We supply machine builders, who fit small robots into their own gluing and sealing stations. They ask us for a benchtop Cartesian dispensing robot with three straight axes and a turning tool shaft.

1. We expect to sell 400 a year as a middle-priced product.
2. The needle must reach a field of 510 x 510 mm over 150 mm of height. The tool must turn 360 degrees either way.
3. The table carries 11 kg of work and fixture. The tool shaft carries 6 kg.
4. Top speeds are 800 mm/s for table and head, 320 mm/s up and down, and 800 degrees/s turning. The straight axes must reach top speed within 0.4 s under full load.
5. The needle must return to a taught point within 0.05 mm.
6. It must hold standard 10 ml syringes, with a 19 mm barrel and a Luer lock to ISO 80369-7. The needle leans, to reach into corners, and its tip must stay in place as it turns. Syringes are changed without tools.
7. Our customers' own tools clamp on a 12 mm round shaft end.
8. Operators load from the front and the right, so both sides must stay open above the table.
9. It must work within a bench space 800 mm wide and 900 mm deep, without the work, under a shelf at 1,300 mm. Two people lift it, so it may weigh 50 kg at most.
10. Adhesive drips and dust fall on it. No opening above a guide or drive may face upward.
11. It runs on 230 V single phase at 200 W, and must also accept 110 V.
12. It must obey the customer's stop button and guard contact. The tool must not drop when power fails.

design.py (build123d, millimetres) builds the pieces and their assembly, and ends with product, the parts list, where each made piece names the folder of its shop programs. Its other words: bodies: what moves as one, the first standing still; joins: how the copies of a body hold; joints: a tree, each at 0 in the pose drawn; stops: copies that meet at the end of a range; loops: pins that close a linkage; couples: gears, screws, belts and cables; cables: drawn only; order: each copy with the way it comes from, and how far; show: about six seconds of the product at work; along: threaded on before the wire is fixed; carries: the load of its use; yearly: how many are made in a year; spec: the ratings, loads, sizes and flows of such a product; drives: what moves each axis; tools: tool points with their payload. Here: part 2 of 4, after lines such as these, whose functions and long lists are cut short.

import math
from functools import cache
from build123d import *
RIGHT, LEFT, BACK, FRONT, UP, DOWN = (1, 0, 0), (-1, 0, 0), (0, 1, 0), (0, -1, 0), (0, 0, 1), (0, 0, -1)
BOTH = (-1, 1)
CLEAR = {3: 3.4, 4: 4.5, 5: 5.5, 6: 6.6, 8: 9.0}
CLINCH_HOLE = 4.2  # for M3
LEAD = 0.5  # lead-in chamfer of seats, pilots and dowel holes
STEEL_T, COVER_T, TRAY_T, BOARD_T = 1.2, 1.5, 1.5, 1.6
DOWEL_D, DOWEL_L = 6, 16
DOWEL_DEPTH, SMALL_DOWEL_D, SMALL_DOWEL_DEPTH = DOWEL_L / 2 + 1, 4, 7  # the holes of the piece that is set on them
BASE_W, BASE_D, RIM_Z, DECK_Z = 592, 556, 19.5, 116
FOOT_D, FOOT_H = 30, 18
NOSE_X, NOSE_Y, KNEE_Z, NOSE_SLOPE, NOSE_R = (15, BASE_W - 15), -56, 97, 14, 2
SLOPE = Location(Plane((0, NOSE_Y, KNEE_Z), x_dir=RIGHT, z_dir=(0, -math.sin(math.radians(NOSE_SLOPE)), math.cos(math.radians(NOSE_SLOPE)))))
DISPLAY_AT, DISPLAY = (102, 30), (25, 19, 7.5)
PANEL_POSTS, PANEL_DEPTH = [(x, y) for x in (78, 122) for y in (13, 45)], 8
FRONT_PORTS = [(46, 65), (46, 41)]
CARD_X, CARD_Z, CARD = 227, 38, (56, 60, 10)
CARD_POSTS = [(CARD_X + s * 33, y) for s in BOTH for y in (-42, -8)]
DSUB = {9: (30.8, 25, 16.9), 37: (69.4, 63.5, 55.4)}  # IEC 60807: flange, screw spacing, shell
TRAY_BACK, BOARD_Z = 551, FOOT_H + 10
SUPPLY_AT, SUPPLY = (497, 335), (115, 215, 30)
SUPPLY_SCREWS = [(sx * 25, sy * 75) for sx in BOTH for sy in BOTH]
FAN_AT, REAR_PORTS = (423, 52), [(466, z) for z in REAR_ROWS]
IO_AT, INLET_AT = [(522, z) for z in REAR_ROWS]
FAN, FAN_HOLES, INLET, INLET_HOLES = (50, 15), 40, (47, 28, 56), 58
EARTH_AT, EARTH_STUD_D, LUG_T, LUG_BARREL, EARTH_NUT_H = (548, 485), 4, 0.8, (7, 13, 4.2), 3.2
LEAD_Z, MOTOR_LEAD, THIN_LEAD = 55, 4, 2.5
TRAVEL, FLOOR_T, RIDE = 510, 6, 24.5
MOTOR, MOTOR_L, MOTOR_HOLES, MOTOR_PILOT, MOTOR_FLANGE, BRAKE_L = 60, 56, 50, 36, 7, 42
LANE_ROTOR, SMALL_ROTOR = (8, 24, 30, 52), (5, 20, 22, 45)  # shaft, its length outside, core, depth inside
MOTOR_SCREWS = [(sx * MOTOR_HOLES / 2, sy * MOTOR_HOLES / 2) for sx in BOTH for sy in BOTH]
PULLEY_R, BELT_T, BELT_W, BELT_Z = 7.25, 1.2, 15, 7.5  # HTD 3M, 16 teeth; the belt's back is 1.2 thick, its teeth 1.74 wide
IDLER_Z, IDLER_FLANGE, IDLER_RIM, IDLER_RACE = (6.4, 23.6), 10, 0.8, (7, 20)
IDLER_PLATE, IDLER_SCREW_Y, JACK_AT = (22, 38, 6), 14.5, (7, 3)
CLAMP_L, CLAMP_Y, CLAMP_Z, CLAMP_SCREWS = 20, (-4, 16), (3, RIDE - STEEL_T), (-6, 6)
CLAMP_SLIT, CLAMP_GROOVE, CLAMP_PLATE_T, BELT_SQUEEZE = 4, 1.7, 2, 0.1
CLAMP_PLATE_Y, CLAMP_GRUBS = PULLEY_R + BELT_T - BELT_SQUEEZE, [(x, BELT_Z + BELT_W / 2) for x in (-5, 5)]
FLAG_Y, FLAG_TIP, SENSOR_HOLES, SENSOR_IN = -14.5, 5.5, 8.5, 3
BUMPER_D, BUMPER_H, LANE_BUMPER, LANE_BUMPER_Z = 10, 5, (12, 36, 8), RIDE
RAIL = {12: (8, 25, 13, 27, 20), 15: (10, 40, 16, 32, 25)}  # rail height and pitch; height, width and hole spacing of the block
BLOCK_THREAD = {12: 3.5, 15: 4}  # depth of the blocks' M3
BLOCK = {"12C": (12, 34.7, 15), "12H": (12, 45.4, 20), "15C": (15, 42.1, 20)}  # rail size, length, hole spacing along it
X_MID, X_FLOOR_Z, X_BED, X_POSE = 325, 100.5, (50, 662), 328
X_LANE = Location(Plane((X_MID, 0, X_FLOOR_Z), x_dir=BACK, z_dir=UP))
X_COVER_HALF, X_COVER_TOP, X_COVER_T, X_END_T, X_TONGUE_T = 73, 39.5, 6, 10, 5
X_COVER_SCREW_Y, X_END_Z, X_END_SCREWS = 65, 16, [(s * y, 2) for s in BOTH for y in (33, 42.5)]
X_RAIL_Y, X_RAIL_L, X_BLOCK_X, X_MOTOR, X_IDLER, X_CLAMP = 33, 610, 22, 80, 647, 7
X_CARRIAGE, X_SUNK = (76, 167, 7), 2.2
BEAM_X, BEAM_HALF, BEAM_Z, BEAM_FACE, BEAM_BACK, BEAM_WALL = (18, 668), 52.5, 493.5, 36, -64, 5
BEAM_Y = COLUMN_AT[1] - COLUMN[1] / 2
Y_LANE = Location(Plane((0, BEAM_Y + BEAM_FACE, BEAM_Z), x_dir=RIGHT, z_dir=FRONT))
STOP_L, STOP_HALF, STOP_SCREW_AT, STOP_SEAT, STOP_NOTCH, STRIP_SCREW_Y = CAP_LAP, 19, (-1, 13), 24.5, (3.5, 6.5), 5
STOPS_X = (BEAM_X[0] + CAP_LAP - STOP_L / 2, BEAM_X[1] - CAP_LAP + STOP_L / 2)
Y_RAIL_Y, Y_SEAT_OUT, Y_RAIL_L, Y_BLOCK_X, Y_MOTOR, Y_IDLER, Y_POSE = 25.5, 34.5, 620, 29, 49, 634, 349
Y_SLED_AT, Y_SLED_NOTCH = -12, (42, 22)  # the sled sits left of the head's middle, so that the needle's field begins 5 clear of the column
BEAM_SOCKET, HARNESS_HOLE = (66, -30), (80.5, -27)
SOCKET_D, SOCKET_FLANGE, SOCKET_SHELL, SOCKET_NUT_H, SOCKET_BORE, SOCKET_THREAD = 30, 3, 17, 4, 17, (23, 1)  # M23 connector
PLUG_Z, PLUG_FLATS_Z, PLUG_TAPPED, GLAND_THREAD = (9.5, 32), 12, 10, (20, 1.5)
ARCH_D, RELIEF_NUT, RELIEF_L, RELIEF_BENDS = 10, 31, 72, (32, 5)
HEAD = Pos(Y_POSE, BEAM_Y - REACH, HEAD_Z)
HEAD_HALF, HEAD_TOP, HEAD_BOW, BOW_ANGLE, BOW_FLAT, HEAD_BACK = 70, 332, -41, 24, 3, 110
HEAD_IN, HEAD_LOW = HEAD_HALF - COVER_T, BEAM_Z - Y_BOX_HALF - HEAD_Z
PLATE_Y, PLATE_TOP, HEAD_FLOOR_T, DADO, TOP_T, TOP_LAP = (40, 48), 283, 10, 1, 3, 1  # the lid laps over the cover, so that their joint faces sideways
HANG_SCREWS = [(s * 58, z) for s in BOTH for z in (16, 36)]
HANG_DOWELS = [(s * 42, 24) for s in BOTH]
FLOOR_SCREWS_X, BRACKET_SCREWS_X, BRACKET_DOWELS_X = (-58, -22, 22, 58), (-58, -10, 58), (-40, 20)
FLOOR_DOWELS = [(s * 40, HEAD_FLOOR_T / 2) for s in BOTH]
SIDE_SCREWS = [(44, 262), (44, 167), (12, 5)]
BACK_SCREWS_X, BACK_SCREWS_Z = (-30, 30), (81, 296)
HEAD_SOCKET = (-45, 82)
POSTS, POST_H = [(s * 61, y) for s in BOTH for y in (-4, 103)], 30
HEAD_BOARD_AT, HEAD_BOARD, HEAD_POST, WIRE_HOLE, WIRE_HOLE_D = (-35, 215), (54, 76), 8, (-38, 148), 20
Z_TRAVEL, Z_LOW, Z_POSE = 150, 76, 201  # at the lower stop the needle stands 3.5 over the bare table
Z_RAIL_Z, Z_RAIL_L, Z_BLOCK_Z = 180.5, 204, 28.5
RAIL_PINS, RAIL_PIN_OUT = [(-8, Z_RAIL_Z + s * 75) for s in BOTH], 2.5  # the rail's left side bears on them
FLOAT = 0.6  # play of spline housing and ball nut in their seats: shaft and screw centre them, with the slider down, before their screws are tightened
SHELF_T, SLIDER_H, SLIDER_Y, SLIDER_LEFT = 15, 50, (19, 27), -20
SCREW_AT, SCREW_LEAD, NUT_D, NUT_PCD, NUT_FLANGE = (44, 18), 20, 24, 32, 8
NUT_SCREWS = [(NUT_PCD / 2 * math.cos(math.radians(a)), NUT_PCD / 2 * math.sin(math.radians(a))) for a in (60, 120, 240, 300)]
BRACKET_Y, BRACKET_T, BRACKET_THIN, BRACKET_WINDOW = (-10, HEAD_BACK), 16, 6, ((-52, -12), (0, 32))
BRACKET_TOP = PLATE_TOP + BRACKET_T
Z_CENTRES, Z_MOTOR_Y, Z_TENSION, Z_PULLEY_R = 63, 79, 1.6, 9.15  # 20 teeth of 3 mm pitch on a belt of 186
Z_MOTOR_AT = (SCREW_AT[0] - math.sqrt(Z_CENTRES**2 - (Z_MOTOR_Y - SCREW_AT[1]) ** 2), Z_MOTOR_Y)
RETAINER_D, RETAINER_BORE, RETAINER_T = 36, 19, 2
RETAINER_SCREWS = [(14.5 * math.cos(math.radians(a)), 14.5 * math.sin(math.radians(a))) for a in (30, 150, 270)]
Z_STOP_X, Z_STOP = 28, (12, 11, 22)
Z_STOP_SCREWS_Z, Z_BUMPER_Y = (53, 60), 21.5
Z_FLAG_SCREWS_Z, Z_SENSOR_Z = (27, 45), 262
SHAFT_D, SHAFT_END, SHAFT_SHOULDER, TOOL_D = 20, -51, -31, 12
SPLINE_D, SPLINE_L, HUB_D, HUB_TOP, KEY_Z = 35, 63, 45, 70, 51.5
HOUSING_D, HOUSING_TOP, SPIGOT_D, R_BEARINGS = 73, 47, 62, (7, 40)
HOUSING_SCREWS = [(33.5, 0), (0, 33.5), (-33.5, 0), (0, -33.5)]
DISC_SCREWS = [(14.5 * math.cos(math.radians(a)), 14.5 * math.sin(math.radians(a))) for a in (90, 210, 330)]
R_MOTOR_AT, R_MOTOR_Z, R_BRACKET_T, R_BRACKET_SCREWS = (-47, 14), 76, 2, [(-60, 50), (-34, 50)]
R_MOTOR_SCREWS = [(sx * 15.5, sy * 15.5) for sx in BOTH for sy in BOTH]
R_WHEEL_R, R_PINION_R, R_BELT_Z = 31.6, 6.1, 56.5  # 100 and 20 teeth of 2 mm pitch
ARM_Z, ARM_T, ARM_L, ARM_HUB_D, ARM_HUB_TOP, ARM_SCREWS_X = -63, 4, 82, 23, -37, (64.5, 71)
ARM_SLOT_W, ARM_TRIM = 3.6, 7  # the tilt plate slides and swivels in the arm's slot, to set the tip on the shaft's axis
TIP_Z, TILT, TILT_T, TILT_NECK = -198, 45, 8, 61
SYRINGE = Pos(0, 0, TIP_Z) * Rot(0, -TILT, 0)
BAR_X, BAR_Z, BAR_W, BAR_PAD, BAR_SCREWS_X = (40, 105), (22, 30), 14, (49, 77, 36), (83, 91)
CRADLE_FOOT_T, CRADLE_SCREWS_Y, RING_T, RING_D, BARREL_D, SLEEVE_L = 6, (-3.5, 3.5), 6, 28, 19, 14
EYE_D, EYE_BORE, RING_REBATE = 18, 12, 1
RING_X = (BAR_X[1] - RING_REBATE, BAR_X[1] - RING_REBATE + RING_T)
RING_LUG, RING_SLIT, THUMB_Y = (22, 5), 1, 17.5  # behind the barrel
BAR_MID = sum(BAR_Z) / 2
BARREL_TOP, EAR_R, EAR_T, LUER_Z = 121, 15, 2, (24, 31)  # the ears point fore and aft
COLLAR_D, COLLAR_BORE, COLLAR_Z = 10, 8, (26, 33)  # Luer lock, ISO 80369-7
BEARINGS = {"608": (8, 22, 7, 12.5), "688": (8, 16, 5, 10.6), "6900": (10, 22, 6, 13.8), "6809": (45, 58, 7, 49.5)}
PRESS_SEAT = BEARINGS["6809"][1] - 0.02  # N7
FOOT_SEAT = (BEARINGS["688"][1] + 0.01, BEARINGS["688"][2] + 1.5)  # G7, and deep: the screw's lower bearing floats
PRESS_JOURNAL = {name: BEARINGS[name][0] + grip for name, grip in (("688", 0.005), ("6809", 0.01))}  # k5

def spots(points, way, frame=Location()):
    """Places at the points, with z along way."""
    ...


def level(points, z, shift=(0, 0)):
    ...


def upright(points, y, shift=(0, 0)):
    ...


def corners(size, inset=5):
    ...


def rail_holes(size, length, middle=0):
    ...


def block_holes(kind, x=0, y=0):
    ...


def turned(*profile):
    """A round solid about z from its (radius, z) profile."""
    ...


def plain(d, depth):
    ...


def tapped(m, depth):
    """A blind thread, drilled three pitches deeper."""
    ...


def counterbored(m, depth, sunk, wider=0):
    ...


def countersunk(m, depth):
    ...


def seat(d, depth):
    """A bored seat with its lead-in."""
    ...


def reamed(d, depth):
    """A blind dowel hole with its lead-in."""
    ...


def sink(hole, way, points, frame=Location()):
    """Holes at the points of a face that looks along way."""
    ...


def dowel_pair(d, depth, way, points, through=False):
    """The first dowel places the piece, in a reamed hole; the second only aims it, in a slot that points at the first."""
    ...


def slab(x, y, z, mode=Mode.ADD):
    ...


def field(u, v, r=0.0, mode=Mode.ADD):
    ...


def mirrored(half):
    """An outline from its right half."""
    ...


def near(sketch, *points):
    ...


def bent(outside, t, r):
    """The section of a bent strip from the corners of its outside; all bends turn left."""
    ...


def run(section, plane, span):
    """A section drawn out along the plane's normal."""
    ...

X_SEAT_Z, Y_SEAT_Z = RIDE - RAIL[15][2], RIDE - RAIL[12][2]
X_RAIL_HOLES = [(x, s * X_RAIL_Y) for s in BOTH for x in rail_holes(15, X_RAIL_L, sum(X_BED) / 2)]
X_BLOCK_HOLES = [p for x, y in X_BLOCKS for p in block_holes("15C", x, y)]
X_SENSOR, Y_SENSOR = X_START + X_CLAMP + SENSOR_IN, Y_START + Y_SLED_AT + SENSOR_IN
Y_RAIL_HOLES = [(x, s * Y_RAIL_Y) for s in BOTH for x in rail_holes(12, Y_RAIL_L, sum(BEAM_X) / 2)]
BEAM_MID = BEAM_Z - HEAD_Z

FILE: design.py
# ---------------------------------------------------------------- head

def bow(inset, back):
    """The plan of the head, inset from the outside of its cover."""
    sin, cos, corner = math.sin(math.radians(BOW_ANGLE)), math.cos(math.radians(BOW_ANGLE)), 2 * COVER_T
    big = (HEAD_HALF - BOW_FLAT * cos - corner * (1 - sin)) / sin
    arc_end = Vector((big - inset) * sin, HEAD_BOW + big - (big - inset) * cos)
    flat_end = arc_end + Vector(cos, sin) * BOW_FLAT
    side = flat_end + Vector(1 - sin, cos) * (corner - inset)
    flip = lambda p: Vector(-p.X, p.Y)
    with BuildSketch() as plan:
        with BuildLine():
            ThreePointArc(flip(arc_end), (0, HEAD_BOW + inset), arc_end)
            for f, s in ((lambda p: p, -1), (flip, 1)):
                Line(f(arc_end), f(flat_end))
                RadiusArc(f(flat_end), f(side), s * (corner - inset))
                Line(f(side), f(Vector(side.X, back)))
            Line((-side.X, back), (side.X, back))
        make_face()
    return plan.sketch


def make_head_cover():
    back = HEAD_BACK + COVER_T
    with BuildPart() as cover:
        with BuildSketch(Plane.XY.offset(HEAD_LOW)):
            add(bow(0, back))
            add(bow(COVER_T, back), mode=Mode.SUBTRACT)
        extrude(amount=HEAD_TOP - TOP_T - 0.5 - HEAD_LOW)
        slab((-HEAD_HALF, HEAD_HALF), (HEAD_BOW - 1, PLATE_Y[0]), (HEAD_LOW, 0), Mode.SUBTRACT)
        for s in BOTH:
            sink(plain(CLEAR[3], COVER_T), (s, 0, 0), [(s * HEAD_HALF, y, z) for y, z in SIDE_SCREWS])
    return cover.part


def make_head_top():
    with BuildPart() as top:
        with BuildSketch(Plane.XY.offset(HEAD_TOP - TOP_T)):
            add(bow(-TOP_LAP, HEAD_BACK + COVER_T + TOP_LAP))
            with Locations(HEAD_SOCKET):
                Circle(SOCKET_THREAD[0] / 2 + 0.25, mode=Mode.SUBTRACT)
        extrude(amount=TOP_T)
        sink(countersunk(3, TOP_T), UP, level(POSTS, HEAD_TOP))
    return top.part


BACK_SCREWS = [(x, z) for x in BACK_SCREWS_X for z in BACK_SCREWS_Z]


def make_head_back():
    with BuildPart() as back:
        with BuildSketch(Plane.XZ.offset(-HEAD_BACK)):
            field((0.3 - HEAD_IN, HEAD_IN - 0.3), (BEAM_MID + BEAM_HALF + 1, HEAD_TOP - TOP_T - 0.3), 1)
            with Locations(*BACK_SCREWS):
                Circle(CLEAR[3] / 2, mode=Mode.SUBTRACT)
            with Locations((Z_MOTOR_AT[0], 140), (Z_MOTOR_AT[0], 255)):  # air for the motors
                with GridLocations(0, 8, 1, 5):
                    SlotOverall(50, 3, mode=Mode.SUBTRACT)
        extrude(amount=-COVER_T)
    return back.part


Z_RAIL_HOLES = [(0, z) for z in rail_holes(12, Z_RAIL_L, Z_RAIL_Z)]
Z_FLAG_X, DISC_Z = SLIDER_LEFT - STEEL_T / 2, HUB_TOP + STEEL_T / 2
SENSOR_SCREWS = [(s * SENSOR_HOLES, DISC_Z) for s in BOTH] + [(Z_FLAG_X, Z_SENSOR_Z + s * SENSOR_HOLES) for s in BOTH]
LEAD_CLIPS = [(Z_FLAG_X, 244), (-22, 95)]  # they keep the sensors' leads clear of the slider
HEAD_BOARD_POSTS = [(HEAD_BOARD_AT[0] + x, HEAD_BOARD_AT[1] + z) for x, z in corners(HEAD_BOARD)]


def make_head_plate():
    (front, back), t = PLATE_Y, PLATE_Y[1] - PLATE_Y[0]
    with BuildPart() as plate:
        slab((-HEAD_IN, HEAD_IN), PLATE_Y, (HEAD_LOW, PLATE_TOP))
        slab((-HEAD_IN, HEAD_IN), (front, front + DADO), (0, HEAD_FLOOR_T + 0.1), Mode.SUBTRACT)
        sink(plain(3, t), FRONT, upright(Z_RAIL_HOLES + SENSOR_SCREWS + HEAD_BOARD_POSTS + [(Z_STOP_X, z) for z in Z_STOP_SCREWS_Z], front))
        sink(plain(4, t), FRONT, upright(R_BRACKET_SCREWS, front))
        sink(plain(CLEAR[5], t), FRONT, upright(HANG_SCREWS, front))
        dowel_pair(DOWEL_D, t, BACK, upright(HANG_DOWELS, back), through=True)
        sink(seat(4, t), FRONT, upright(RAIL_PINS, front))
        sink(seat(4, t - DADO), FRONT, upright(FLOOR_DOWELS, front + DADO))
        sink(plain(WIRE_HOLE_D, t), FRONT, upright([WIRE_HOLE], front))
        sink(counterbored(4, t, 4.2), BACK, [(x, back, HEAD_FLOOR_T / 2) for x in FLOOR_SCREWS_X])
        sink(tapped(4, 11), UP, [(x, front + t / 2, PLATE_TOP) for x in BRACKET_SCREWS_X])
        sink(reamed(4, 6), UP, [(x, front + t / 2, PLATE_TOP) for x in BRACKET_DOWELS_X])
        for s in BOTH:
            sink(tapped(3, 8), (s, 0, 0), [(s * HEAD_IN, y, z) for y, z in SIDE_SCREWS[:2]])
    return plate.part


def make_head_floor():
    top = HEAD_FLOOR_T
    with BuildPart() as floor:
        with BuildSketch():
            add(bow(COVER_T + 0.3, PLATE_Y[0] + DADO))
            field((-HEAD_IN, HEAD_IN), (-15, PLATE_Y[0] + DADO))
        extrude(amount=top)
        sink(seat(SPIGOT_D + FLOAT, top - R_BEARINGS[0]), UP, [(0, 0, top)])
        sink(plain(52, top), UP, [(0, 0, top)])
        sink(seat(*FOOT_SEAT), UP, [(*SCREW_AT, top)])
        sink(plain(13, top - 2), UP, [(*SCREW_AT, top)])
        sink(counterbored(3, top, 3.2, FLOAT / 2), DOWN, level(HOUSING_SCREWS, 0))
        dowel_pair(SMALL_DOWEL_D, SMALL_DOWEL_DEPTH, BACK, upright(FLOOR_DOWELS, PLATE_Y[0] + DADO))
        sink(tapped(4, 11), BACK, [(x, PLATE_Y[0] + DADO, top / 2) for x in FLOOR_SCREWS_X])
        for s in BOTH:
            sink(tapped(3, 8), (s, 0, 0), [(s * HEAD_IN, *SIDE_SCREWS[2])])
    return floor.part


def make_z_bracket():
    top, mid = BRACKET_TOP, sum(PLATE_Y) / 2
    with BuildPart() as bracket:
        with BuildSketch(Plane.XY.offset(PLATE_TOP)):
            field((0.5 - HEAD_IN, HEAD_IN - 0.5), BRACKET_Y, 2)
            field(*BRACKET_WINDOW, 6.5, Mode.SUBTRACT)
        extrude(amount=BRACKET_T)
        slab((-HEAD_IN, HEAD_IN), (PLATE_Y[1], HEAD_BACK), (PLATE_TOP, top - BRACKET_THIN), Mode.SUBTRACT)
        sink(seat(BEARINGS["608"][1], 2 * BEARINGS["608"][2]), UP, [(*SCREW_AT, top)])
        sink(plain(RETAINER_BORE, BRACKET_T), UP, [(*SCREW_AT, top)])
        sink(tapped(3, 8), UP, level(RETAINER_SCREWS, top, SCREW_AT) + level(POSTS[::2], top))
        sink(plain(3, BRACKET_THIN), UP, level(POSTS[1::2], top))
        with BuildSketch(Plane.XY.offset(top)):  # the motor slides back to tension the belt
            with Locations(Z_MOTOR_AT):
                SlotCenterToCenter(Z_TENSION, MOTOR_PILOT + 0.2, rotation=90)
                with Locations(*MOTOR_SCREWS):
                    SlotCenterToCenter(Z_TENSION, CLEAR[4], rotation=90)
        extrude(amount=-BRACKET_THIN, mode=Mode.SUBTRACT)
        sink(plain(26, BRACKET_THIN), UP, [(*HEAD_SOCKET, top)])
        sink(counterbored(4, BRACKET_T, 5), UP, [(x, mid, top) for x in BRACKET_SCREWS_X])
        dowel_pair(SMALL_DOWEL_D, SMALL_DOWEL_DEPTH, DOWN, [(x, mid, PLATE_TOP) for x in BRACKET_DOWELS_X])
        sink(tapped(3, 6), DOWN, [(0, Z_BUMPER_Y, PLATE_TOP)])
        sink(tapped(3, 6), BACK, [(x, HEAD_BACK, BACK_SCREWS_Z[1]) for x in BACK_SCREWS_X])
    return bracket.part


Z_BLOCK_HOLES = [(y, Z_BLOCK_Z + x) for x, y in block_holes("12H")]


def make_z_slider():
    right, inner = SCREW_AT[0] + 21, 16
    with BuildPart() as slider:
        with BuildSketch() as shelf:
            Polygon((SLIDER_LEFT, -20), (20, -20), (40, -3), (right, -3), (right, PLATE_Y[0] - 1), (inner, PLATE_Y[0] - 1), (inner, SLIDER_Y[1]), (SLIDER_LEFT, SLIDER_Y[1]), align=None)
            fillet(near(shelf, (SLIDER_LEFT, -20), (20, -20), (40, -3), (right, -3), (right, PLATE_Y[0] - 1)), 8)
            with Locations((inner - 2, SLIDER_Y[1] + 6)):
                Rectangle(12, 12, mode=Mode.SUBTRACT)
            fillet(near(shelf, (inner + 4, SLIDER_Y[1])), 5.5)
        extrude(amount=SHELF_T)
        slab((SLIDER_LEFT, inner), SLIDER_Y, (SHELF_T, SLIDER_H))
        sink(seat(BEARINGS["6900"][1], 2 * BEARINGS["6900"][2]), UP, [(0, 0, SHELF_T)])
        sink(plain(RETAINER_BORE, SHELF_T), UP, [(0, 0, SHELF_T)])
        sink(tapped(3, 8), UP, level(RETAINER_SCREWS, SHELF_T))
        sink(seat(NUT_D + FLOAT, SHELF_T), UP, [(*SCREW_AT, SHELF_T)])
        sink(tapped(4, 10), UP, level(NUT_SCREWS, SHELF_T, SCREW_AT))
        sink(counterbored(3, 8, 3), FRONT, upright(Z_BLOCK_HOLES, SLIDER_Y[0]))
        sink(tapped(3, 5.5), LEFT, [(SLIDER_LEFT, sum(SLIDER_Y) / 2, z) for z in Z_FLAG_SCREWS_Z])
    return slider.part


def make_bearing_retainer():
    with BuildPart() as retainer:
        with BuildSketch():
            Circle(RETAINER_D / 2 + 0.5)
            Circle(RETAINER_BORE / 2, mode=Mode.SUBTRACT)
            with Locations(*RETAINER_SCREWS):
                Circle(CLEAR[3] / 2, mode=Mode.SUBTRACT)
        extrude(amount=RETAINER_T)
    return retainer.part


def make_z_stop():
    (w, d, h), top = Z_STOP, Z_LOW - BUMPER_H
    with BuildPart() as stop:
        slab((-w / 2, w / 2), (PLATE_Y[0] - d, PLATE_Y[0]), (top - h, top))
        sink(counterbored(3, d, 4), FRONT, [(0, PLATE_Y[0] - d, z) for z in Z_STOP_SCREWS_Z])
        sink(tapped(3, 5.5), UP, [(0, PLATE_Y[0] - d / 2, top)])
    return stop.part


def make_z_flag():
    with BuildPart() as flag:
        with BuildSketch(Plane.YZ.offset(SLIDER_LEFT)):
            field((SLIDER_Y[0], PLATE_Y[0] - FLAG_TIP), (Z_FLAG_SCREWS_Z[0] - 5, Z_FLAG_SCREWS_Z[1] + 5), 1.5)
            with Locations(*[(sum(SLIDER_Y) / 2, z) for z in Z_FLAG_SCREWS_Z]):
                Circle(CLEAR[3] / 2, mode=Mode.SUBTRACT)
        extrude(amount=-STEEL_T)
    return flag.part


def make_spline_housing():
    r, width, (first, second) = PRESS_SEAT / 2, BEARINGS["6809"][2], R_BEARINGS
    spigot, out, low = SPIGOT_D / 2, HOUSING_D / 2, first + 0.2
    with BuildPart() as housing:
        with BuildSketch(Plane.XZ):
            Polygon((r + LEAD, low), (spigot - LEAD, low), (spigot, low + LEAD), (spigot, HEAD_FLOOR_T), (out, HEAD_FLOOR_T), (out, HOUSING_TOP - 1), (out - 1, HOUSING_TOP), (r + LEAD, HOUSING_TOP),
                    (r, HOUSING_TOP - LEAD), (r, second), (r - 2, second), (r - 2, first + width), (r, first + width), (r, low + LEAD), align=None)
        revolve(axis=Axis.Z)
        sink(tapped(3, 7), DOWN, level(HOUSING_SCREWS, HEAD_FLOOR_T))
    return housing.part


def make_spline_hub():
    r, bore = PRESS_JOURNAL["6809"] / 2, SPLINE_D / 2 + 0.01
    with BuildPart() as hub:
        with BuildSketch(Plane.XZ):
            Polygon((bore + LEAD, 0), (r + 1.5, 0), (r + 2, LEAD), (r + 2, R_BEARINGS[0]), (r, R_BEARINGS[0]), (r, HUB_TOP - LEAD), (r - LEAD, HUB_TOP),
                    (SHAFT_D / 2 + 1, HUB_TOP), (SHAFT_D / 2 + 1, SPLINE_L), (bore, SPLINE_L), (bore, LEAD), align=None)
        revolve(axis=Axis.Z)
        sink(plain(3, HUB_TOP - SPLINE_L), UP, level(DISC_SCREWS, HUB_TOP))
        sink(plain(4, 6), FRONT, [(0, -r, KEY_Z)])
    return hub.part


def make_home_disc():
    r = PLATE_Y[0] - FLAG_TIP
    with BuildPart() as disc:
        with BuildSketch():
            Circle(r)
            Circle(SHAFT_D / 2 + 1, mode=Mode.SUBTRACT)
            with Locations(*DISC_SCREWS):
                Circle(CLEAR[3] / 2, mode=Mode.SUBTRACT)
            with Locations((0, r)):
                SlotOverall(14, 3, rotation=90, mode=Mode.SUBTRACT)
        extrude(amount=STEEL_T)
    return disc.part


def make_r_bracket():
    (x, y), t = R_MOTOR_AT, R_BRACKET_T
    with BuildPart() as bracket:
        run(bent([(PLATE_Y[0], R_BRACKET_SCREWS[0][1] - 7), (PLATE_Y[0], R_MOTOR_Z), (y - 21, R_MOTOR_Z)], t, t), Plane.YZ, (x - 21, x + 21))
        sink(plain(22.3, t), UP, [(x, y, R_MOTOR_Z)])
        sink(plain(CLEAR[3], t), UP, level(R_MOTOR_SCREWS, R_MOTOR_Z, R_MOTOR_AT))
        with BuildSketch(Plane.XZ.offset(-PLATE_Y[0])):  # slots to tension the belt
            with Locations(*R_BRACKET_SCREWS):
                SlotOverall(7.5, CLEAR[4])
        extrude(amount=t, mode=Mode.SUBTRACT)
    return bracket.part


# ---------------------------------------------------------------- holder

ARM_SET_Z = ARM_HUB_TOP - 5.5


def make_holder_arm():
    with BuildPart() as arm:
        with BuildSketch(Plane.XY.offset(ARM_Z)):
            field((0, ARM_L), (-BAR_W / 2, BAR_W / 2), 2)
            Circle(ARM_HUB_D / 2)
        extrude(amount=ARM_T)
        add(turned((0, ARM_Z), (ARM_HUB_D / 2, ARM_Z), (ARM_HUB_D / 2, ARM_HUB_TOP), (0, ARM_HUB_TOP)))
        fillet([e for e in arm.edges().filter_by(Axis.Z) if 5 < e.center().X < ARM_HUB_D / 2 - 1], 6)
        sink(seat(TOOL_D + 0.03, ARM_HUB_TOP - SHAFT_END), UP, [(0, 0, ARM_HUB_TOP)])
        sink(plain(4, 7), BACK, [(0, ARM_HUB_D / 2, ARM_SET_Z)])
        with BuildSketch(Plane.XY.offset(ARM_Z)):
            SlotCenterPoint((sum(ARM_SCREWS_X) / 2, 0), (ARM_SCREWS_X[1] + ARM_TRIM, 0), ARM_SLOT_W)
        extrude(amount=ARM_T, mode=Mode.SUBTRACT)
    return arm.part


def leaning(u, v):
    """A point of the syringe's frame, as x and z of the head."""
    p = (SYRINGE * Pos(u, 0, v)).position
    return p.X, p.Z


def make_tilt_plate():
    slope, upper = math.tan(math.radians(TILT)), 50
    edge = lambda v, x: (x, leaning(0, v)[1] + (x - leaning(0, v)[0]) * slope)
    with BuildPart() as plate:
        with BuildSketch(Plane.XZ) as outline:
            Polygon((TILT_NECK, ARM_Z), edge(upper, TILT_NECK), leaning(BAR_PAD[1] + 7, upper), leaning(BAR_PAD[1], upper - 7), leaning(BAR_PAD[1], BAR_Z[1]), edge(BAR_Z[1], ARM_L), (ARM_L, ARM_Z), align=None)
            fillet(near(outline, edge(upper, TILT_NECK)), 6)
        extrude(amount=TILT_T / 2, both=True)
        sink(tapped(3, 7.5), UP, [(x, 0, ARM_Z) for x in ARM_SCREWS_X])
        sink(tapped(3, 7.5), DOWN, [(x, 0, BAR_Z[1]) for x in BAR_SCREWS_X], SYRINGE)
    return plate.part


def make_cradle_bar():
    with BuildPart() as bar:
        with BuildSketch(Plane.XZ):
            Polygon((BAR_X[0], BAR_Z[0]), (BAR_X[1], BAR_Z[0]), (BAR_X[1], BAR_Z[1]), (BAR_PAD[1], BAR_Z[1]), (BAR_PAD[1], BAR_PAD[2]), (BAR_PAD[0], BAR_PAD[2]), (BAR_PAD[0], BAR_Z[1]), (BAR_X[0], BAR_Z[1]), align=None)
        extrude(amount=BAR_W / 2, both=True)
        sink(counterbored(3, 8, 3.2), DOWN, [(x, 0, BAR_Z[0]) for x in BAR_SCREWS_X])
        sink(tapped(3, 8), LEFT, [(BAR_X[0], y, BAR_MID) for y in CRADLE_SCREWS_Y])
        sink(tapped(3, 8), RIGHT, [(BAR_X[1], 0, BAR_MID)])
    return bar.part


def make_cradle_foot():
    """Needle and Luer collar pass its eye, and the barrel's cone seats in the eye's chamfer."""
    with BuildPart() as foot:
        with BuildSketch(Plane.YZ.offset(BAR_X[0])) as outline:
            field((-BAR_W / 2, BAR_W / 2), (0, BAR_Z[1]))
            Circle(EYE_D / 2)
            fillet([v for v in outline.vertices() if 1 < v.Y < EYE_D / 2], 6)
        extrude(amount=-CRADLE_FOOT_T)
        sink(seat(EYE_BORE, CRADLE_FOOT_T), RIGHT, [(BAR_X[0], 0, 0)])
        sink(plain(CLEAR[3], CRADLE_FOOT_T), RIGHT, [(BAR_X[0], y, BAR_MID) for y in CRADLE_SCREWS_Y])
    return foot.part


def make_barrel_ring():
    """A split collar that a thumb screw draws shut; its rebate keys it to the bar."""
    (length, half), x = RING_LUG, RING_X[1]
    with BuildPart() as ring:
        with BuildSketch(Plane.YZ.offset(RING_X[0])) as outline:
            field((-BAR_W / 2, BAR_W / 2), (0, BAR_Z[1]))
            field((0, length), (-half, half))
            Circle(RING_D / 2)
            fillet([v for v in outline.vertices() if abs(math.hypot(v.X, v.Y) - RING_D / 2) < 0.01 and abs(v.Y) > 1], 3.2)
        extrude(amount=RING_T)
        slab((RING_X[0], BAR_X[1]), (-BAR_W, BAR_W), BAR_Z, Mode.SUBTRACT)
        sink(seat(BARREL_D + 0.1, RING_T), RIGHT, [(x, 0, 0)])
        slab(RING_X, (0, length), (-RING_SLIT / 2, RING_SLIT / 2), Mode.SUBTRACT)
        sink(plain(CLEAR[3], RING_T), RIGHT, [(x, 0, BAR_MID)])
        sink(plain(CLEAR[3], half), UP, [(sum(RING_X) / 2, THUMB_Y, half)])
        sink(plain(3, half), DOWN, [(sum(RING_X) / 2, THUMB_Y, -half)])
    return ring.part


# ---------------------------------------------------------------- bought parts

@cache
def screw(standard, m, length):
    tip = ((0, -length), (0.39 * m, -length), (m / 2, 0.11 * m - length))
    if standard == "ISO4762":
        d = {3: 5.5, 4: 7, 5: 8.5, 6: 10, 8: 13}[m]
        head, top, key = ((m / 2, 0), (d / 2, 0), (d / 2, 0.9 * m), (d / 2 - 0.09 * m, m)), m, {3: 2.5, 4: 3, 5: 4, 6: 5, 8: 6}[m]
    elif standard == "ISO7380":
        d, top, key = {3: 5.7, 4: 7.6}[m], 0.55 * m, {3: 2, 4: 2.5}[m]
        head = ((m / 2, 0), (d / 2, 0), (d / 2, 0.15 * top), (0.455 * d, 0.4 * top), (0.26 * d, top))
    elif standard == "ISO10642":
        head, top, key = ((m / 2, -0.62 * m), (1.12 * m, 0)), 0, {3: 2, 4: 2.5}[m]
    else:
        head, top, key = ((m / 2, 0),), 0, m / 2
    with BuildPart() as part:
        add(turned(*tip, *head, (0, top)))
        with BuildSketch(Plane.XY.offset(top)):
            RegularPolygon(key / 2, 6, major_radius=False)
        extrude(amount=-0.42 * m, mode=Mode.SUBTRACT)
    return part.part


def ring(bore, d, low, top):
    return turned((bore / 2, low), (d / 2, low), (d / 2, top), (bore / 2, top))


@cache
def hexagon(af, height, bore=0, stud=0):
    """A nut, or a spacer with a stud below it."""
    with BuildPart() as part:
        with BuildSketch():
            RegularPolygon(af / 2, 6, major_radius=False)
        extrude(amount=height)
        if stud:
            add(plain(bore, stud))
        sink(plain(bore, min(8, height - 1) if stud else height), UP, [(0, 0, height)])
    return part.part


@cache
def lock_nut(m):
    """ISO 10511, with its nylon collar on top."""
    af, body, height, collar = {3: (5.5, 2.4, 4, 5.2), 4: (7, 3.2, 5, 6.6)}[m]
    with BuildPart() as nut:
        add(hexagon(af, body, m))
        add(turned((m / 2, body), (collar / 2, body), (0.425 * collar, height), (m / 2, height)))
    return nut.part


def dowel(d, length):
    c = d / 10
    return turned((0, 0), (d / 2 - c, 0), (d / 2, c), (d / 2, length - c), (d / 2 - c, length), (0, length))


def clinch_nut():
    return turned((1.5, -0.9), (CLINCH_HOLE / 2, -0.9), (CLINCH_HOLE / 2, 0), (3.15, 0), (3.15, 1.5), (1.5, 1.5))


def bearing(name, outer):
    bore, d, width, race = BEARINGS[name]
    if outer:
        return turned((race / 2 + 0.25, 0), (d / 2 - 0.3, 0), (d / 2, 0.3), (d / 2, width - 0.3), (d / 2 - 0.3, width), (race / 2 + 0.25, width))
    return turned((bore / 2 + 0.2, 0), (race / 2, 0), (race / 2, width), (bore / 2 + 0.2, width), (bore / 2, width - 0.2), (bore / 2, 0.2))


def make_bumper():
    return turned((0, -4.5), (1.5, -4.5), (1.5, 0), (BUMPER_D / 2, 0), (BUMPER_D / 2, BUMPER_H), (0, BUMPER_H))


def make_lane_bumper():
    """It sticks to x = 0 and faces -x."""
    length, width, height = LANE_BUMPER
    with BuildPart() as bumper:
        slab((-length, 0), (-width / 2, width / 2), (LANE_BUMPER_Z, LANE_BUMPER_Z + height))
    return bumper.part


def make_foot():
    return turned((6.5, 0), (FOOT_D / 2 - 2.5, 0), (FOOT_D / 2 - 1, 1.5), (FOOT_D / 2, FOOT_H), (3.3, FOOT_H), (3.3, 9), (6.5, 9))


def rail_section(size, play=0.0):
    half, high = size / 2 + play, RAIL[size][0] + play
    return mirrored([(half, 0), (half, high - 4.2), (half - 0.9, high - 3.2), (half - 0.9, high - 2.4), (half, high - 1.4), (half, high)])


def make_rail(size, length):
    high = RAIL[size][0]
    with BuildPart() as rail:
        with BuildSketch(Plane.YZ):
            Polygon(*rail_section(size), align=None)
        extrude(amount=length / 2, both=True)
        sink(turned((0, 0), (3, 0), (3, -4.5), (1.75, -4.5), (1.75, -high), (0, -high)), UP, [(x, 0, high) for x in rail_holes(size, length)])
    return rail.part


def make_block(kind):
    size, length, _ = BLOCK[kind]
    _, _, high, wide, _ = RAIL[size]
    with BuildPart() as block:
        slab((-length / 2 + 6, length / 2 - 6), (-wide / 2, wide / 2), (size / 3 - 1, high))
        slab((-length / 2, length / 2), (0.3 - wide / 2, wide / 2 - 0.3), (size / 3 - 1, high - 0.5))
        with BuildSketch(Plane.YZ):
            Polygon(*rail_section(size, 0.04), align=None)
        extrude(amount=length, both=True, mode=Mode.SUBTRACT)
        sink(tapped(3, BLOCK_THREAD[size]), UP, level(block_holes(kind), high))
    return block.part

def make_motor(length):
    """60 mm five-phase stepper: its face is z = 0, its leads leave along x."""
    with BuildPart() as motor:
        with BuildSketch():
            RectangleRounded(MOTOR, MOTOR, 4)
        extrude(amount=-length)
        with BuildSketch(Plane.XY.offset(-MOTOR_FLANGE)):
            with GridLocations(MOTOR, MOTOR, 2, 2):
                RectangleRounded(20, 20, 5)
        extrude(amount=-length, mode=Mode.SUBTRACT)
        add(ring(8, MOTOR_PILOT, 0, 1.5))
        sink(plain(CLEAR[4], MOTOR_FLANGE), UP, level(MOTOR_SCREWS, 0))
        add(rotor_shape(*LANE_ROTOR, 0.05), mode=Mode.SUBTRACT)
    return motor.part


def rotor_shape(d, out, core, inside, gap=0.0):
    r, big = d / 2 + gap, core / 2 + 4 * gap
    return turned((0, -inside - gap), (r, -inside - gap), (r, 10 - inside - gap), (big, 10 - inside - gap), (big, gap - 14), (r, gap - 14), (r, out - 0.4), (r - 0.4, out), (0, out))


def make_rotor(d, out, core, inside):
    with BuildPart() as rotor:
        add(rotor_shape(d, out, core, inside))
        slab((-d, d), (-d, 0.5 - d / 2), (4.5, out), Mode.SUBTRACT)
    return rotor.part


def make_small_motor():
    """42 mm five-phase stepper, 48 long: four M3 on a 31 square, pilot 22."""
    with BuildPart() as motor:
        with BuildSketch() as section:
            Rectangle(42, 42)
            chamfer(section.vertices(), 3)
        extrude(amount=-48)
        add(ring(5, 22, 0, 1.5))
        sink(plain(3, 5), UP, level(R_MOTOR_SCREWS, 0))
        add(rotor_shape(*SMALL_ROTOR, 0.05), mode=Mode.SUBTRACT)
    return motor.part


def timing_pulley(profile, teeth, r, span, groove, screws):
    """A catalogue pulley: its turned profile, its grooves over span, and radial holes (way, radius, z, d)."""
    with BuildPart() as pulley:
        add(turned(*profile))
        with BuildSketch(Plane.XY.offset(span[0])):
            with PolarLocations(r - 0.15 * groove, teeth):
                Circle(groove / 2)
        extrude(amount=span[1] - span[0], mode=Mode.SUBTRACT)
        for way, radius, z, d in screws:
            sink(plain(d, radius - profile[0][0] + 0.6), way, [(way[0] * radius, way[1] * radius, z)])
    return pulley.part


def make_lane_pulley():
    low, top = BELT_Z - 0.3, BELT_Z + BELT_W + 0.3
    return timing_pulley(((4.01, -1), (10, -1), (10, low), (PULLEY_R, low), (PULLEY_R, top), (10, top), (10, top + 0.8), (4.01, top + 0.8)), 16, PULLEY_R, (low, top), 1.8, [(FRONT, 10, 3, 3), (RIGHT, 10, 3, 3)])


def make_idler():
    (low, top), (first, last), rim = IDLER_Z, IDLER_RACE, IDLER_RIM
    profile = ((4.5, low), (IDLER_FLANGE, low), (IDLER_FLANGE, low + rim), (PULLEY_R, low + rim), (PULLEY_R, top - rim), (IDLER_FLANGE, top - rim), (IDLER_FLANGE, top),
               (4.5, top), (4.5, last - 0.3), (3.5, last - 0.3), (3.5, first + 0.3), (4.5, first + 0.3))
    return timing_pulley(profile, 16, PULLEY_R, (low + rim, top - rim), 1.8, [])


def make_z_pulley():
    return timing_pulley(((4.01, 0), (6, 0), (6, 3), (10, 3), (10, 9), (12, 9), (12, 10), (Z_PULLEY_R, 10), (Z_PULLEY_R, 20), (12, 20), (12, 21), (4.01, 21)), 20, Z_PULLEY_R, (10, 20), 1.8, [(FRONT, 10, 6, 3), (RIGHT, 10, 6, 3)])


def make_r_pinion():
    return timing_pulley(((2.51, 4), (8, 4), (8, 13), (R_PINION_R, 13), (R_PINION_R, 20), (8, 20), (8, 21), (2.51, 21)), 20, R_PINION_R, (13, 20), 1.15, [(FRONT, 8, 8.5, 3)])


def make_r_wheel():
    bore, low, top = HUB_D / 2 + 0.02, R_BELT_Z - 1.5, R_BELT_Z + 6.5
    return timing_pulley(((bore, HOUSING_TOP), (24.5, HOUSING_TOP), (24.5, 48), (27, 48), (27, low), (R_WHEEL_R, low), (R_WHEEL_R, top), (25.5, top), (25.5, HUB_TOP), (bore, HUB_TOP)),
                         100, R_WHEEL_R, (low, top), 1.15, [(FRONT, 27, KEY_Z, 4.1), (RIGHT, 27, KEY_Z, 4)])


def make_belt(a, ra, b, rb, thickness, width):
    """A belt round two wheels, drawn without its teeth."""
    turn, span = math.atan2(b[1] - a[1], b[0] - a[0]), math.acos((ra - rb) / math.dist(a, b))
    on = lambda c, r, angle: (c[0] + r * math.cos(turn + angle), c[1] + r * math.sin(turn + angle))
    with BuildPart() as belt:
        with BuildSketch():
            for t, mode in ((thickness, Mode.ADD), (0, Mode.SUBTRACT)):
                with BuildLine():
                    ThreePointArc(on(a, ra + t, span), on(a, ra + t, math.pi), on(a, ra + t, -span))
                    ThreePointArc(on(b, rb + t, span), on(b, rb + t, 0), on(b, rb + t, -span))
                    for s in BOTH:
                        Line(on(a, ra + t, s * span), on(b, rb + t, s * span))
                make_face(mode=mode)
        extrude(amount=width)
    return belt.part


def make_sensor():
    with BuildPart() as sensor:
        slab((-12, 12), (-4.5, 4.5), (0, 3))
        slab((-4, 4), (-4.5, 4.5), (3, 11.5))
        slab((-4, 4), (-1.75, 1.75), (4, 11.5), Mode.SUBTRACT)
        sink(plain(3.2, 3), UP, [(s * SENSOR_HOLES, 0, 3) for s in BOTH])
    return sensor.part


SCREW_BEARINGS_Z, SCREW_TOP = BRACKET_TOP - 2 * BEARINGS["608"][2], BRACKET_TOP + 26.5


def make_ball_screw():
    foot = PRESS_JOURNAL["688"] / 2
    with BuildPart() as spindle:
        add(turned((0, 3.5), (3.5, 3.5), (foot, 4), (foot, HEAD_FLOOR_T), (5, HEAD_FLOOR_T), (5, HEAD_FLOOR_T + 2), (6, HEAD_FLOOR_T + 2), (6, SCREW_BEARINGS_Z), (4, SCREW_BEARINGS_Z),
                   (4, SCREW_TOP - 0.5), (3.5, SCREW_TOP), (0, SCREW_TOP)))
        slab((-4, 4), (-4, -3.5), (BRACKET_TOP + 3, BRACKET_TOP + 9), Mode.SUBTRACT)
    return spindle.part


def make_ball_nut():
    with BuildPart() as nut:
        add(turned((6.03, -30), (NUT_D / 2 - LEAD, -30), (NUT_D / 2, LEAD - 30), (NUT_D / 2, 0), (20, 0), (20, NUT_FLANGE), (6.03, NUT_FLANGE)))
        for s in BOTH:
            slab((s * 15, s * 21), (-21, 21), (0, NUT_FLANGE), Mode.SUBTRACT)
        sink(plain(CLEAR[4], NUT_FLANGE), UP, level(NUT_SCREWS, NUT_FLANGE))
    return nut.part


SHAFT_BEARINGS_Z = Z_POSE + SHELF_T - 2 * BEARINGS["6900"][2]


def make_spline_shaft():
    r, neck, top = SHAFT_D / 2, Z_POSE - 1, Z_POSE + SHELF_T + 9
    with BuildPart() as shaft:
        add(turned((2, SHAFT_END), (TOOL_D / 2 - LEAD, SHAFT_END), (TOOL_D / 2, SHAFT_END + LEAD), (TOOL_D / 2, ARM_HUB_TOP + 1), (7.5, ARM_HUB_TOP + 1), (7.5, SHAFT_SHOULDER), (r - 1, SHAFT_SHOULDER), (r, SHAFT_SHOULDER + 1),
                   (r, neck), (6.8, neck), (6.8, SHAFT_BEARINGS_Z), (5, SHAFT_BEARINGS_Z), (5, top - LEAD), (5 - LEAD, top), (2, top)))
        with BuildSketch(Plane.XY.offset(SHAFT_SHOULDER)):  # ball grooves
            with PolarLocations(r + 0.4, 4, 45):
                Circle(1.6)
        extrude(amount=neck - SHAFT_SHOULDER, mode=Mode.SUBTRACT)
        slab((-r, r), (TOOL_D / 2 - 0.5, r), (ARM_SET_Z - 3.5, ARM_SET_Z + 3.5), Mode.SUBTRACT)
    return shaft.part


def make_spline_nut():
    with BuildPart() as nut:
        add(turned((SHAFT_D / 2 + 0.04, 0), (SPLINE_D / 2, 0), (SPLINE_D / 2, SPLINE_L - LEAD), (SPLINE_D / 2 - LEAD, SPLINE_L), (SHAFT_D / 2 + 0.04, SPLINE_L)))
        with BuildSketch(Plane.XY.offset(8)):  # rows of balls
            with PolarLocations(SHAFT_D / 2 + 0.4, 4, 45):
                Circle(1.56)
        extrude(amount=SPLINE_L - 16)
        sink(plain(4.05, 1.5), FRONT, [(0, -SPLINE_D / 2, KEY_Z)])
    return nut.part


def make_shaft_nut():
    with BuildPart() as nut:
        add(ring(10, 13.5, 0, 2))
        with Locations((0, 0, 2)):
            add(hexagon(14, 5, 10))
    return nut.part


def make_cable_socket():
    """It is fitted from inside, with its leads and their plugs already on; z = 0 is the face of its flange."""
    r, bore, top = SOCKET_THREAD[0] / 2, SOCKET_BORE / 2, SOCKET_SHELL
    return turned((bore, -SOCKET_FLANGE), (SOCKET_D / 2, -SOCKET_FLANGE), (SOCKET_D / 2, 0), (r, 0), (r, top - LEAD), (r - LEAD, top), (bore, top), (bore, top - 7), (0, top - 7), (0, 5), (bore, 5))


def make_arch_plug():
    r, bore, gland, (low, top) = SOCKET_THREAD[0] / 2, SOCKET_BORE / 2 - 0.1, GLAND_THREAD[0] / 2, PLUG_Z
    with BuildPart() as plug:
        add(turned((r, low), (SOCKET_D / 2, low), (SOCKET_D / 2, top - 1), (SOCKET_D / 2 - 1, top), (gland, top), (gland, top - PLUG_TAPPED), (0, top - PLUG_TAPPED),
                   (0, SOCKET_SHELL - 6), (bore, SOCKET_SHELL - 6), (bore, SOCKET_SHELL), (r, SOCKET_SHELL)))
        for s in BOTH:  # spanner flats
            slab((s * 13.5, s * SOCKET_D), (-SOCKET_D, SOCKET_D), (PLUG_FLATS_Z, top), Mode.SUBTRACT)
    return plug.part


def make_socket_nut():
    with BuildPart() as nut:
        add(ring(SOCKET_THREAD[0], SOCKET_D, 0, SOCKET_NUT_H))
        for s in BOTH:  # spanner flats
            slab((s * 13.5, s * SOCKET_D), (-SOCKET_D, SOCKET_D), (0, SOCKET_NUT_H), Mode.SUBTRACT)
    return nut.part


def relief_way(bend, share):
    """A place along the spiral of a strain relief, which leans toward -x."""
    angle = math.radians(bend * share)
    radius = RELIEF_L / math.radians(bend)
    return Pos(radius * (math.cos(angle) - 1), 0, RELIEF_NUT + radius * math.sin(angle)) * Rot(0, -bend * share, 0)


def make_strain_relief(bend):
    bore, radius = ARCH_D / 2 + 0.3, RELIEF_L / math.radians(bend)
    with BuildPart() as relief:
        add(turned((bore, -9), (GLAND_THREAD[0] / 2, -9), (GLAND_THREAD[0] / 2, 0), (12.5, 0), (12.5, 9), (14, 9), (14, 23), (12.5, 28), (10, RELIEF_NUT), (bore, RELIEF_NUT)))
        for z, height in ((0, 5), (9, 11)):
            with BuildSketch(Plane.XY.offset(z)):
                RegularPolygon(14.2, 6, major_radius=False)
                Circle(11, mode=Mode.SUBTRACT)
            extrude(amount=height)
        with BuildSketch(Plane.XY.offset(RELIEF_NUT)):
            Circle(8)
            Circle(bore, mode=Mode.SUBTRACT)
        revolve(axis=Axis((-radius, 0, RELIEF_NUT), FRONT), revolution_arc=bend)
        for k in range(9):
            with Locations(relief_way(bend, (k + 0.65) / 9.1)):
                add(ring(14, 26 - 0.6 * k, -2.6, 2.6))
    return relief.part


def make_dsub(pins):
    """A D socket behind the panel: its flange's face is z = 0."""
    width, spacing, shell = DSUB[pins]
    with BuildPart() as socket:
        with BuildSketch():
            RectangleRounded(width, 12.5, 1)
        extrude(amount=-4)
        with BuildSketch() as mouth:
            Polygon(*mirrored([(shell / 2 - 0.6, -4.1), (shell / 2 + 0.8, 4.1)]), align=None)
            fillet(mouth.vertices(), 2.4)
        extrude(amount=6)
        slab((-shell / 2, shell / 2), (-4.5, 4.5), (-12, -4))
        sink(plain(3, 4), UP, [(s * spacing / 2, 0, 0) for s in BOTH])
        sink(plain(1.2, 4), UP, [(2.77 * (k / 2 - (pins - 1) / 4), 1.42 * (-1) ** k, 6) for k in range(pins)])
    return socket.part


def make_card_reader():
    width, depth, height = CARD
    with BuildPart() as reader:
        slab((-width / 2, width / 2), (0, depth), (0, height))
        slab((-width / 2 - 9, width / 2 + 9), (8, depth - 5), (0, 1.6))
        slab((-width / 2 + 2, -width / 2 + 45.5), (0, 30), (3, 7), Mode.SUBTRACT)  # CompactFlash type I
        slab((width / 2 - 8, width / 2 - 2), (-3, 0), (2.5, 7.5))
        sink(plain(3.2, 1.6), UP, level(CARD_POSTS, 1.6, (-CARD_X, 0.5 - NOSE_Y)))
    return reader.part


def make_display():
    with BuildPart() as display:
        Box(*DISPLAY, align=(Align.CENTER, Align.CENTER, Align.MIN))
    return display.part


def make_key():
    with BuildPart() as key:
        slab((-6, 6), (-6, 6), (0, 4))
        add(turned((0, 4), (4, 4), (4, PANEL_DEPTH + 2.5), (3.2, PANEL_DEPTH + 3.3), (0, PANEL_DEPTH + 3.3)))
    return key.part


def make_supply():
    w, d, h = SUPPLY
    with BuildPart() as supply:
        slab((-w / 2, w / 2), (-d / 2, d / 2), (0, h))
        slab((2 - w / 2, w / 2 - 2), (d / 2 - 16, d / 2), (8, h), Mode.SUBTRACT)
        slab((-43, 43), (d / 2 - 16, d / 2 - 2), (8, 22))  # terminals under their shroud
        sink(plain(4, 6), DOWN, level(SUPPLY_SCREWS, 0))
    return supply.part


def make_inlet():
    """IEC 60320 C14 with switch, fuse and filter: the back of its flange is z = 0."""
    w, h, depth = INLET
    with BuildPart() as inlet:
        with BuildSketch():
            RectangleRounded(INLET_HOLES + 9, h + 5, 3)
        extrude(amount=3)
        slab((-w / 2, w / 2), (-h / 2, h / 2), (-depth, 0))
        slab((-21, -4.5), (-12.2, 12.2), (-13, 3), Mode.SUBTRACT)
        slab((8, 19), (-9, 9), (3, 6))
        for x, y in ((-11, -7), (-11, 7), (-15, 0)):
            slab((x - 2, x + 2), (y - 1, y + 1), (-13, -1))
        sink(plain(CLEAR[3], 3), UP, [(s * INLET_HOLES / 2, 0, 3) for s in BOTH])
    return inlet.part


def make_lug():
    """A ring terminal for M4, with its barrel along x."""
    start, end, d = LUG_BARREL
    with BuildPart() as lug:
        with BuildSketch():
            Circle(4)
            field((0, start + 1), (-1.5, 1.5))
            Circle(2.15, mode=Mode.SUBTRACT)
        extrude(amount=LUG_T)
        with BuildSketch(Plane.YZ.offset(start)):
            with Locations((0, d / 2 + 0.1)):
                Circle(d / 2)
                Circle(THIN_LEAD / 2, mode=Mode.SUBTRACT)
        extrude(amount=end - start)
    return lug.part


def make_snap_bush(hole, wall, length):
    """Its flange lies under z = 0, and four barbed fingers snap behind the wall."""
    r, bore = hole / 2 - 0.05, hole / 2 - 1.2
    with BuildPart() as bush:
        add(turned((bore + 1, -1.5), (r + 1.5, -1.5), (r + 1.5, 0), (r, 0), (r, wall + 0.1), (r + 0.4, wall + 0.1), (r - 0.2, wall + 2), (r - 0.2, length), (bore, length), (bore, 0)))
        with BuildSketch(Plane.XY.offset(wall - 7)):
            with PolarLocations(r, 4, 45):
                Rectangle(4, 1.2)
        extrude(amount=length, mode=Mode.SUBTRACT)
    return bush.part


def make_lead_clip():
    """It sticks to z = 0 and holds a lead along x."""
    with BuildPart() as clip:
        slab((-4, 4), (-6, 6), (0, 0.4))
        slab((-4, 4), (-2.4, 2.4), (0.4, 3.8))
        with BuildSketch(Plane.YZ):
            with Locations((0, 1.7)):
                Circle(THIN_LEAD / 2 + 0.05)
            field((-0.8, 0.8), (1.7, 4))
        extrude(amount=4, both=True, mode=Mode.SUBTRACT)
    return clip.part


def make_fan():
    side, depth = FAN
    with BuildPart() as fan:
        with BuildSketch():
            RectangleRounded(side, side, 4)
            Circle(side / 2 - 1.5, mode=Mode.SUBTRACT)
            Circle(12)
            with PolarLocations(17.5, 7):
                Rectangle(14, 2.5, rotation=20)
            with GridLocations(FAN_HOLES, FAN_HOLES, 2, 2):
                Circle(CLEAR[3] / 2, mode=Mode.SUBTRACT)
        extrude(amount=depth)
    return fan.part


def make_barrel():
    """A 10 ml syringe barrel with a Luer lock, along z from the needle's tip."""
    r, tip, collar, (mouth, root) = BARREL_D / 2, LUER_Z[0], COLLAR_D / 2, COLLAR_Z
    cone = lambda radius: (radius, BAR_X[0] - LEAD + radius - EYE_BORE / 2)
    with BuildPart() as barrel:
        add(turned((1.1, tip), (2, tip), (2, root), (COLLAR_BORE / 2, root), (COLLAR_BORE / 2, mouth), (collar, mouth), cone(collar), cone(r), (r, BARREL_TOP), (r - 1.5, BARREL_TOP), (r - 1.5, 44), (1.1, 37)))
        with BuildSketch(Plane.XY.offset(BARREL_TOP)):
            Circle(EAR_R)
            Rectangle(12, 2 * EAR_R, mode=Mode.INTERSECT)
            Circle(r - 1.5, mode=Mode.SUBTRACT)
        extrude(amount=-EAR_T)
    return barrel.part


def make_piston():
    r = BARREL_D / 2 - 1.48
    return turned((0, 99), (r, 103), (r, 113), (r - 1, 113), (r - 1, 104), (0, 101))


def make_adapter():
    """A quarter turn brings its two claws under the barrel's ears."""
    r, top, under = BARREL_D / 2 - 1.48, BARREL_TOP, BARREL_TOP - EAR_T - 0.1
    with BuildPart() as adapter:
        add(turned((10, top), (EAR_R + 0.3, top), (EAR_R + 0.3, under), (r + 2.5, under), (r + 2.5, under - 2), (EAR_R + 3, under - 2), (EAR_R + 3, top + 3), (10, top + 3)))
        slab((-7, 7), (-2 * EAR_R, 2 * EAR_R), (under - 3, top + 4), Mode.INTERSECT)
        add(turned((1, 114), (r - LEAD, 114), (r, 114.5), (r, top), (13, top), (13, 127), (7, 128), (6, 132), (3, 133), (3, 138), (2, 138), (2, 146), (1, 146)))
    return adapter.part


def make_thumb_screw():
    """DIN 464 M3 x 10, its knurl left plain."""
    return turned((0, -10), (1.2, -10), (1.5, -9.7), (1.5, 0), (3, 0), (3, 5), (5.7, 5), (6, 5.3), (6, 7.2), (5.7, 7.5), (0, 7.5))


def make_needle():
    tip, hub = LUER_Z
    return turned((0.35, 0), (0.55, 0), (0.55, 13), (1.6, 13), (3, 21), (3.8, tip - 1), (3.8, hub), (1.98, hub), (1.98, tip - 1), (0.35, 19))


# ---------------------------------------------------------------- places

X_SLED, Y_SLED = X_LANE * Pos(X_POSE, 0, 0), Y_LANE * Pos(Y_POSE, 0, 0)
SLIDER, CRADLE = HEAD * Pos(0, 0, Z_POSE), HEAD * SYRINGE
BARREL = CRADLE * Rot(0, 90, 0)
LANE_MOTORS = [X_LANE * Pos(X_MOTOR, 0, 0), Y_LANE * Pos(Y_MOTOR, 0, 0)]
IDLERS = [X_LANE * Pos(X_IDLER, 0, 0), Y_LANE * Pos(Y_IDLER, 0, 0)]
CLAMPS = [X_SLED * Pos(X_CLAMP, 0, 0), Y_SLED * Pos(Y_SLED_AT, 0, 0)]
X_ENDS = [X_LANE * Pos(X_BED[0], 0, 0) * Rot(0, 0, 180), X_LANE * Pos(X_BED[1], 0, 0)]
CAPS = [Y_LANE * Pos(BEAM_X[0], 0, 0) * Rot(0, 0, 180), Y_LANE * Pos(BEAM_X[1], 0, 0)]
STOPS = [Y_LANE * Pos(STOPS_X[0], 0, 0) * Rot(0, 0, 180), Y_LANE * Pos(STOPS_X[1], 0, 0)]
Z_MOTOR = HEAD * Pos(*Z_MOTOR_AT, BRACKET_TOP - BRACKET_THIN) * Rot(0, 0, 180)
Z_PULLEYS = [Z_MOTOR * Pos(0, 0, BRACKET_THIN), HEAD * Pos(*SCREW_AT, BRACKET_TOP)]
R_MOTOR = HEAD * Pos(*R_MOTOR_AT, R_MOTOR_Z) * Rot(0, 180, 0)
ON_PLATE = HEAD * Location(Plane((0, PLATE_Y[0], 0), x_dir=UP, z_dir=FRONT))
SENSORS = [X_LANE * Pos(X_SENSOR, FLAG_Y, 0), Y_LANE * Pos(Y_SENSOR, FLAG_Y, 0), ON_PLATE * Pos(Z_SENSOR_Z, -Z_FLAG_X, 0), ON_PLATE * Pos(DISC_Z, 0, 0) * Rot(0, 0, 90)]
SOCKET_WALLS = (BEAM_WALL, TOP_T)
SOCKETS = [Pos(BEAM_SOCKET[0], BEAM_Y + BEAM_FACE - BEAM_SOCKET[1], BEAM_Z + BEAM_HALF - BEAM_WALL), HEAD * Pos(*HEAD_SOCKET, HEAD_TOP - TOP_T)]
RELIEFS = [place * Pos(0, 0, PLUG_Z[1]) for place in SOCKETS]
RETAINERS = [SLIDER * Pos(0, 0, SHELF_T), HEAD * Pos(*SCREW_AT, BRACKET_TOP)]
FACING_FRONT, FACING_BACK = Location(Plane.XZ), Location(Plane((0, 0, 0), x_dir=LEFT, z_dir=BACK))
PORTS = [Pos(x, NOSE_Y + COVER_T, z) * FACING_FRONT for x, z in FRONT_PORTS] + [Pos(x, TRAY_BACK - TRAY_T, z) * FACING_BACK for x, z in REAR_PORTS]
IO_PORT = Pos(IO_AT[0], TRAY_BACK - TRAY_T, IO_AT[1]) * FACING_BACK
FAN_PLACE, INLET_PLACE = Pos(FAN_AT[0], TRAY_BACK - TRAY_T, FAN_AT[1]) * FACING_FRONT, Pos(INLET_AT[0], TRAY_BACK, INLET_AT[1]) * FACING_BACK
LUGS = [Pos(*EARTH_AT, RIM_Z + LUG_T + k * (2 * LUG_T + EARTH_NUT_H)) * Rot(0, 0, 180 + 90 * k) for k in range(2)]
PANEL = SLOPE * Pos(0, 0, -PANEL_DEPTH)
HEAD_BOARD_PLACE = HEAD * Pos(HEAD_BOARD_AT[0], PLATE_Y[1] + HEAD_POST, HEAD_BOARD_AT[1]) * FACING_BACK
LANE_BUMPERS = X_ENDS + [stop * Pos(-STOP_L / 2, 0, 0) for stop in STOPS]
BUMPERS = [*spots([(Z_STOP_X, PLATE_Y[0] - Z_STOP[1] / 2, Z_LOW - BUMPER_H)], UP, HEAD), *spots([(0, Z_BUMPER_Y, PLATE_TOP)], DOWN, HEAD)]
JACK_SCREWS = [port * Pos(s * DSUB[pins][1] / 2, 0, t) for port, pins, t in [(p, 9, COVER_T) for p in PORTS[:2]] + [(p, 9, TRAY_T) for p in PORTS[2:]] + [(IO_PORT, 37, TRAY_T)] for s in BOTH]


def each(frames, points, way):
    return [place for frame in frames for place in spots(points, way, frame)]


# Name: standard, thread, length, places of the heads.
CAP, BUTTON, SUNK, GRUB = "ISO4762", "ISO7380", "ISO10642", "ISO4026"
SCREWS = {
    "X rail screw": (CAP, 3, 12, spots(level(X_RAIL_HOLES, X_SEAT_Z + RAIL[15][0] - 4.5), UP, X_LANE)),
    "Y rail screw": (CAP, 3, 10, spots(level(Y_RAIL_HOLES, Y_SEAT_Z + RAIL[12][0] - 4.5), UP, Y_LANE)),
    "Z rail screw": (CAP, 3, 10, spots(upright(Z_RAIL_HOLES, PLATE_Y[0] - RAIL[12][0] + 4.5), FRONT, HEAD)),
    "Lane motor screw": (CAP, 4, 14, each(LANE_MOTORS, level(MOTOR_SCREWS, -FLOOR_T - MOTOR_FLANGE), DOWN)),
    "Z motor screw": (BUTTON, 4, 20, spots(level(MOTOR_SCREWS, BRACKET_THIN), UP, Z_MOTOR)),
    "R motor screw": (BUTTON, 3, 6, spots(level(R_MOTOR_SCREWS, R_BRACKET_T), UP, R_MOTOR)),
    "Pulley set screw": (GRUB, 3, 6, each(LANE_MOTORS, [(0, -9.5, 3)], FRONT) + each(Z_PULLEYS, [(0, -9.5, 6)], FRONT) + spots([(0, -8, 8.5)], FRONT, R_MOTOR)),
    "Second set screw": (GRUB, 3, 6, each(LANE_MOTORS, [(10, 0, 3)], RIGHT) + each(Z_PULLEYS, [(10, 0, 6)], RIGHT)),
    "Idler screw": (BUTTON, 3, 6, each(IDLERS, [(0, 0, IDLER_RACE[1] + 0.5)], UP)),
    "Idler plate screw": (BUTTON, 4, 12, each(IDLERS, [(0, s * IDLER_SCREW_Y, IDLER_PLATE[2]) for s in BOTH], UP)),
    "X tension screw": (CAP, 3, 20, spots([(X_TONGUE_T, *JACK_AT)], RIGHT, X_ENDS[1])),
    "Y tension screw": (CAP, 3, 30, spots([(STOP_L / 2 - STOP_NOTCH[0], *JACK_AT)], RIGHT, STOPS[1])),
    "Sensor screw": (BUTTON, 3, 8, each(SENSORS, [(s * SENSOR_HOLES, 0, 3) for s in BOTH], UP)),
    "X block screw": (BUTTON, 3, 8, spots(level(X_BLOCK_HOLES, RIDE + X_CARRIAGE[2] - X_SUNK), UP, X_SLED)),
    "X clamp screw": (BUTTON, 3, 12, spots([(x, 0, RIDE + X_CARRIAGE[2] - X_SUNK) for x in CLAMP_SCREWS], UP, CLAMPS[0])),
    "Clamp set screw": (GRUB, 4, 6, each(CLAMPS, upright(CLAMP_GRUBS, CLAMP_PLATE_Y + CLAMP_PLATE_T + 6), BACK)),
    "X end screw": (SUNK, 4, 16, each(X_ENDS, [(X_TONGUE_T, *at) for at in X_END_SCREWS], RIGHT)),
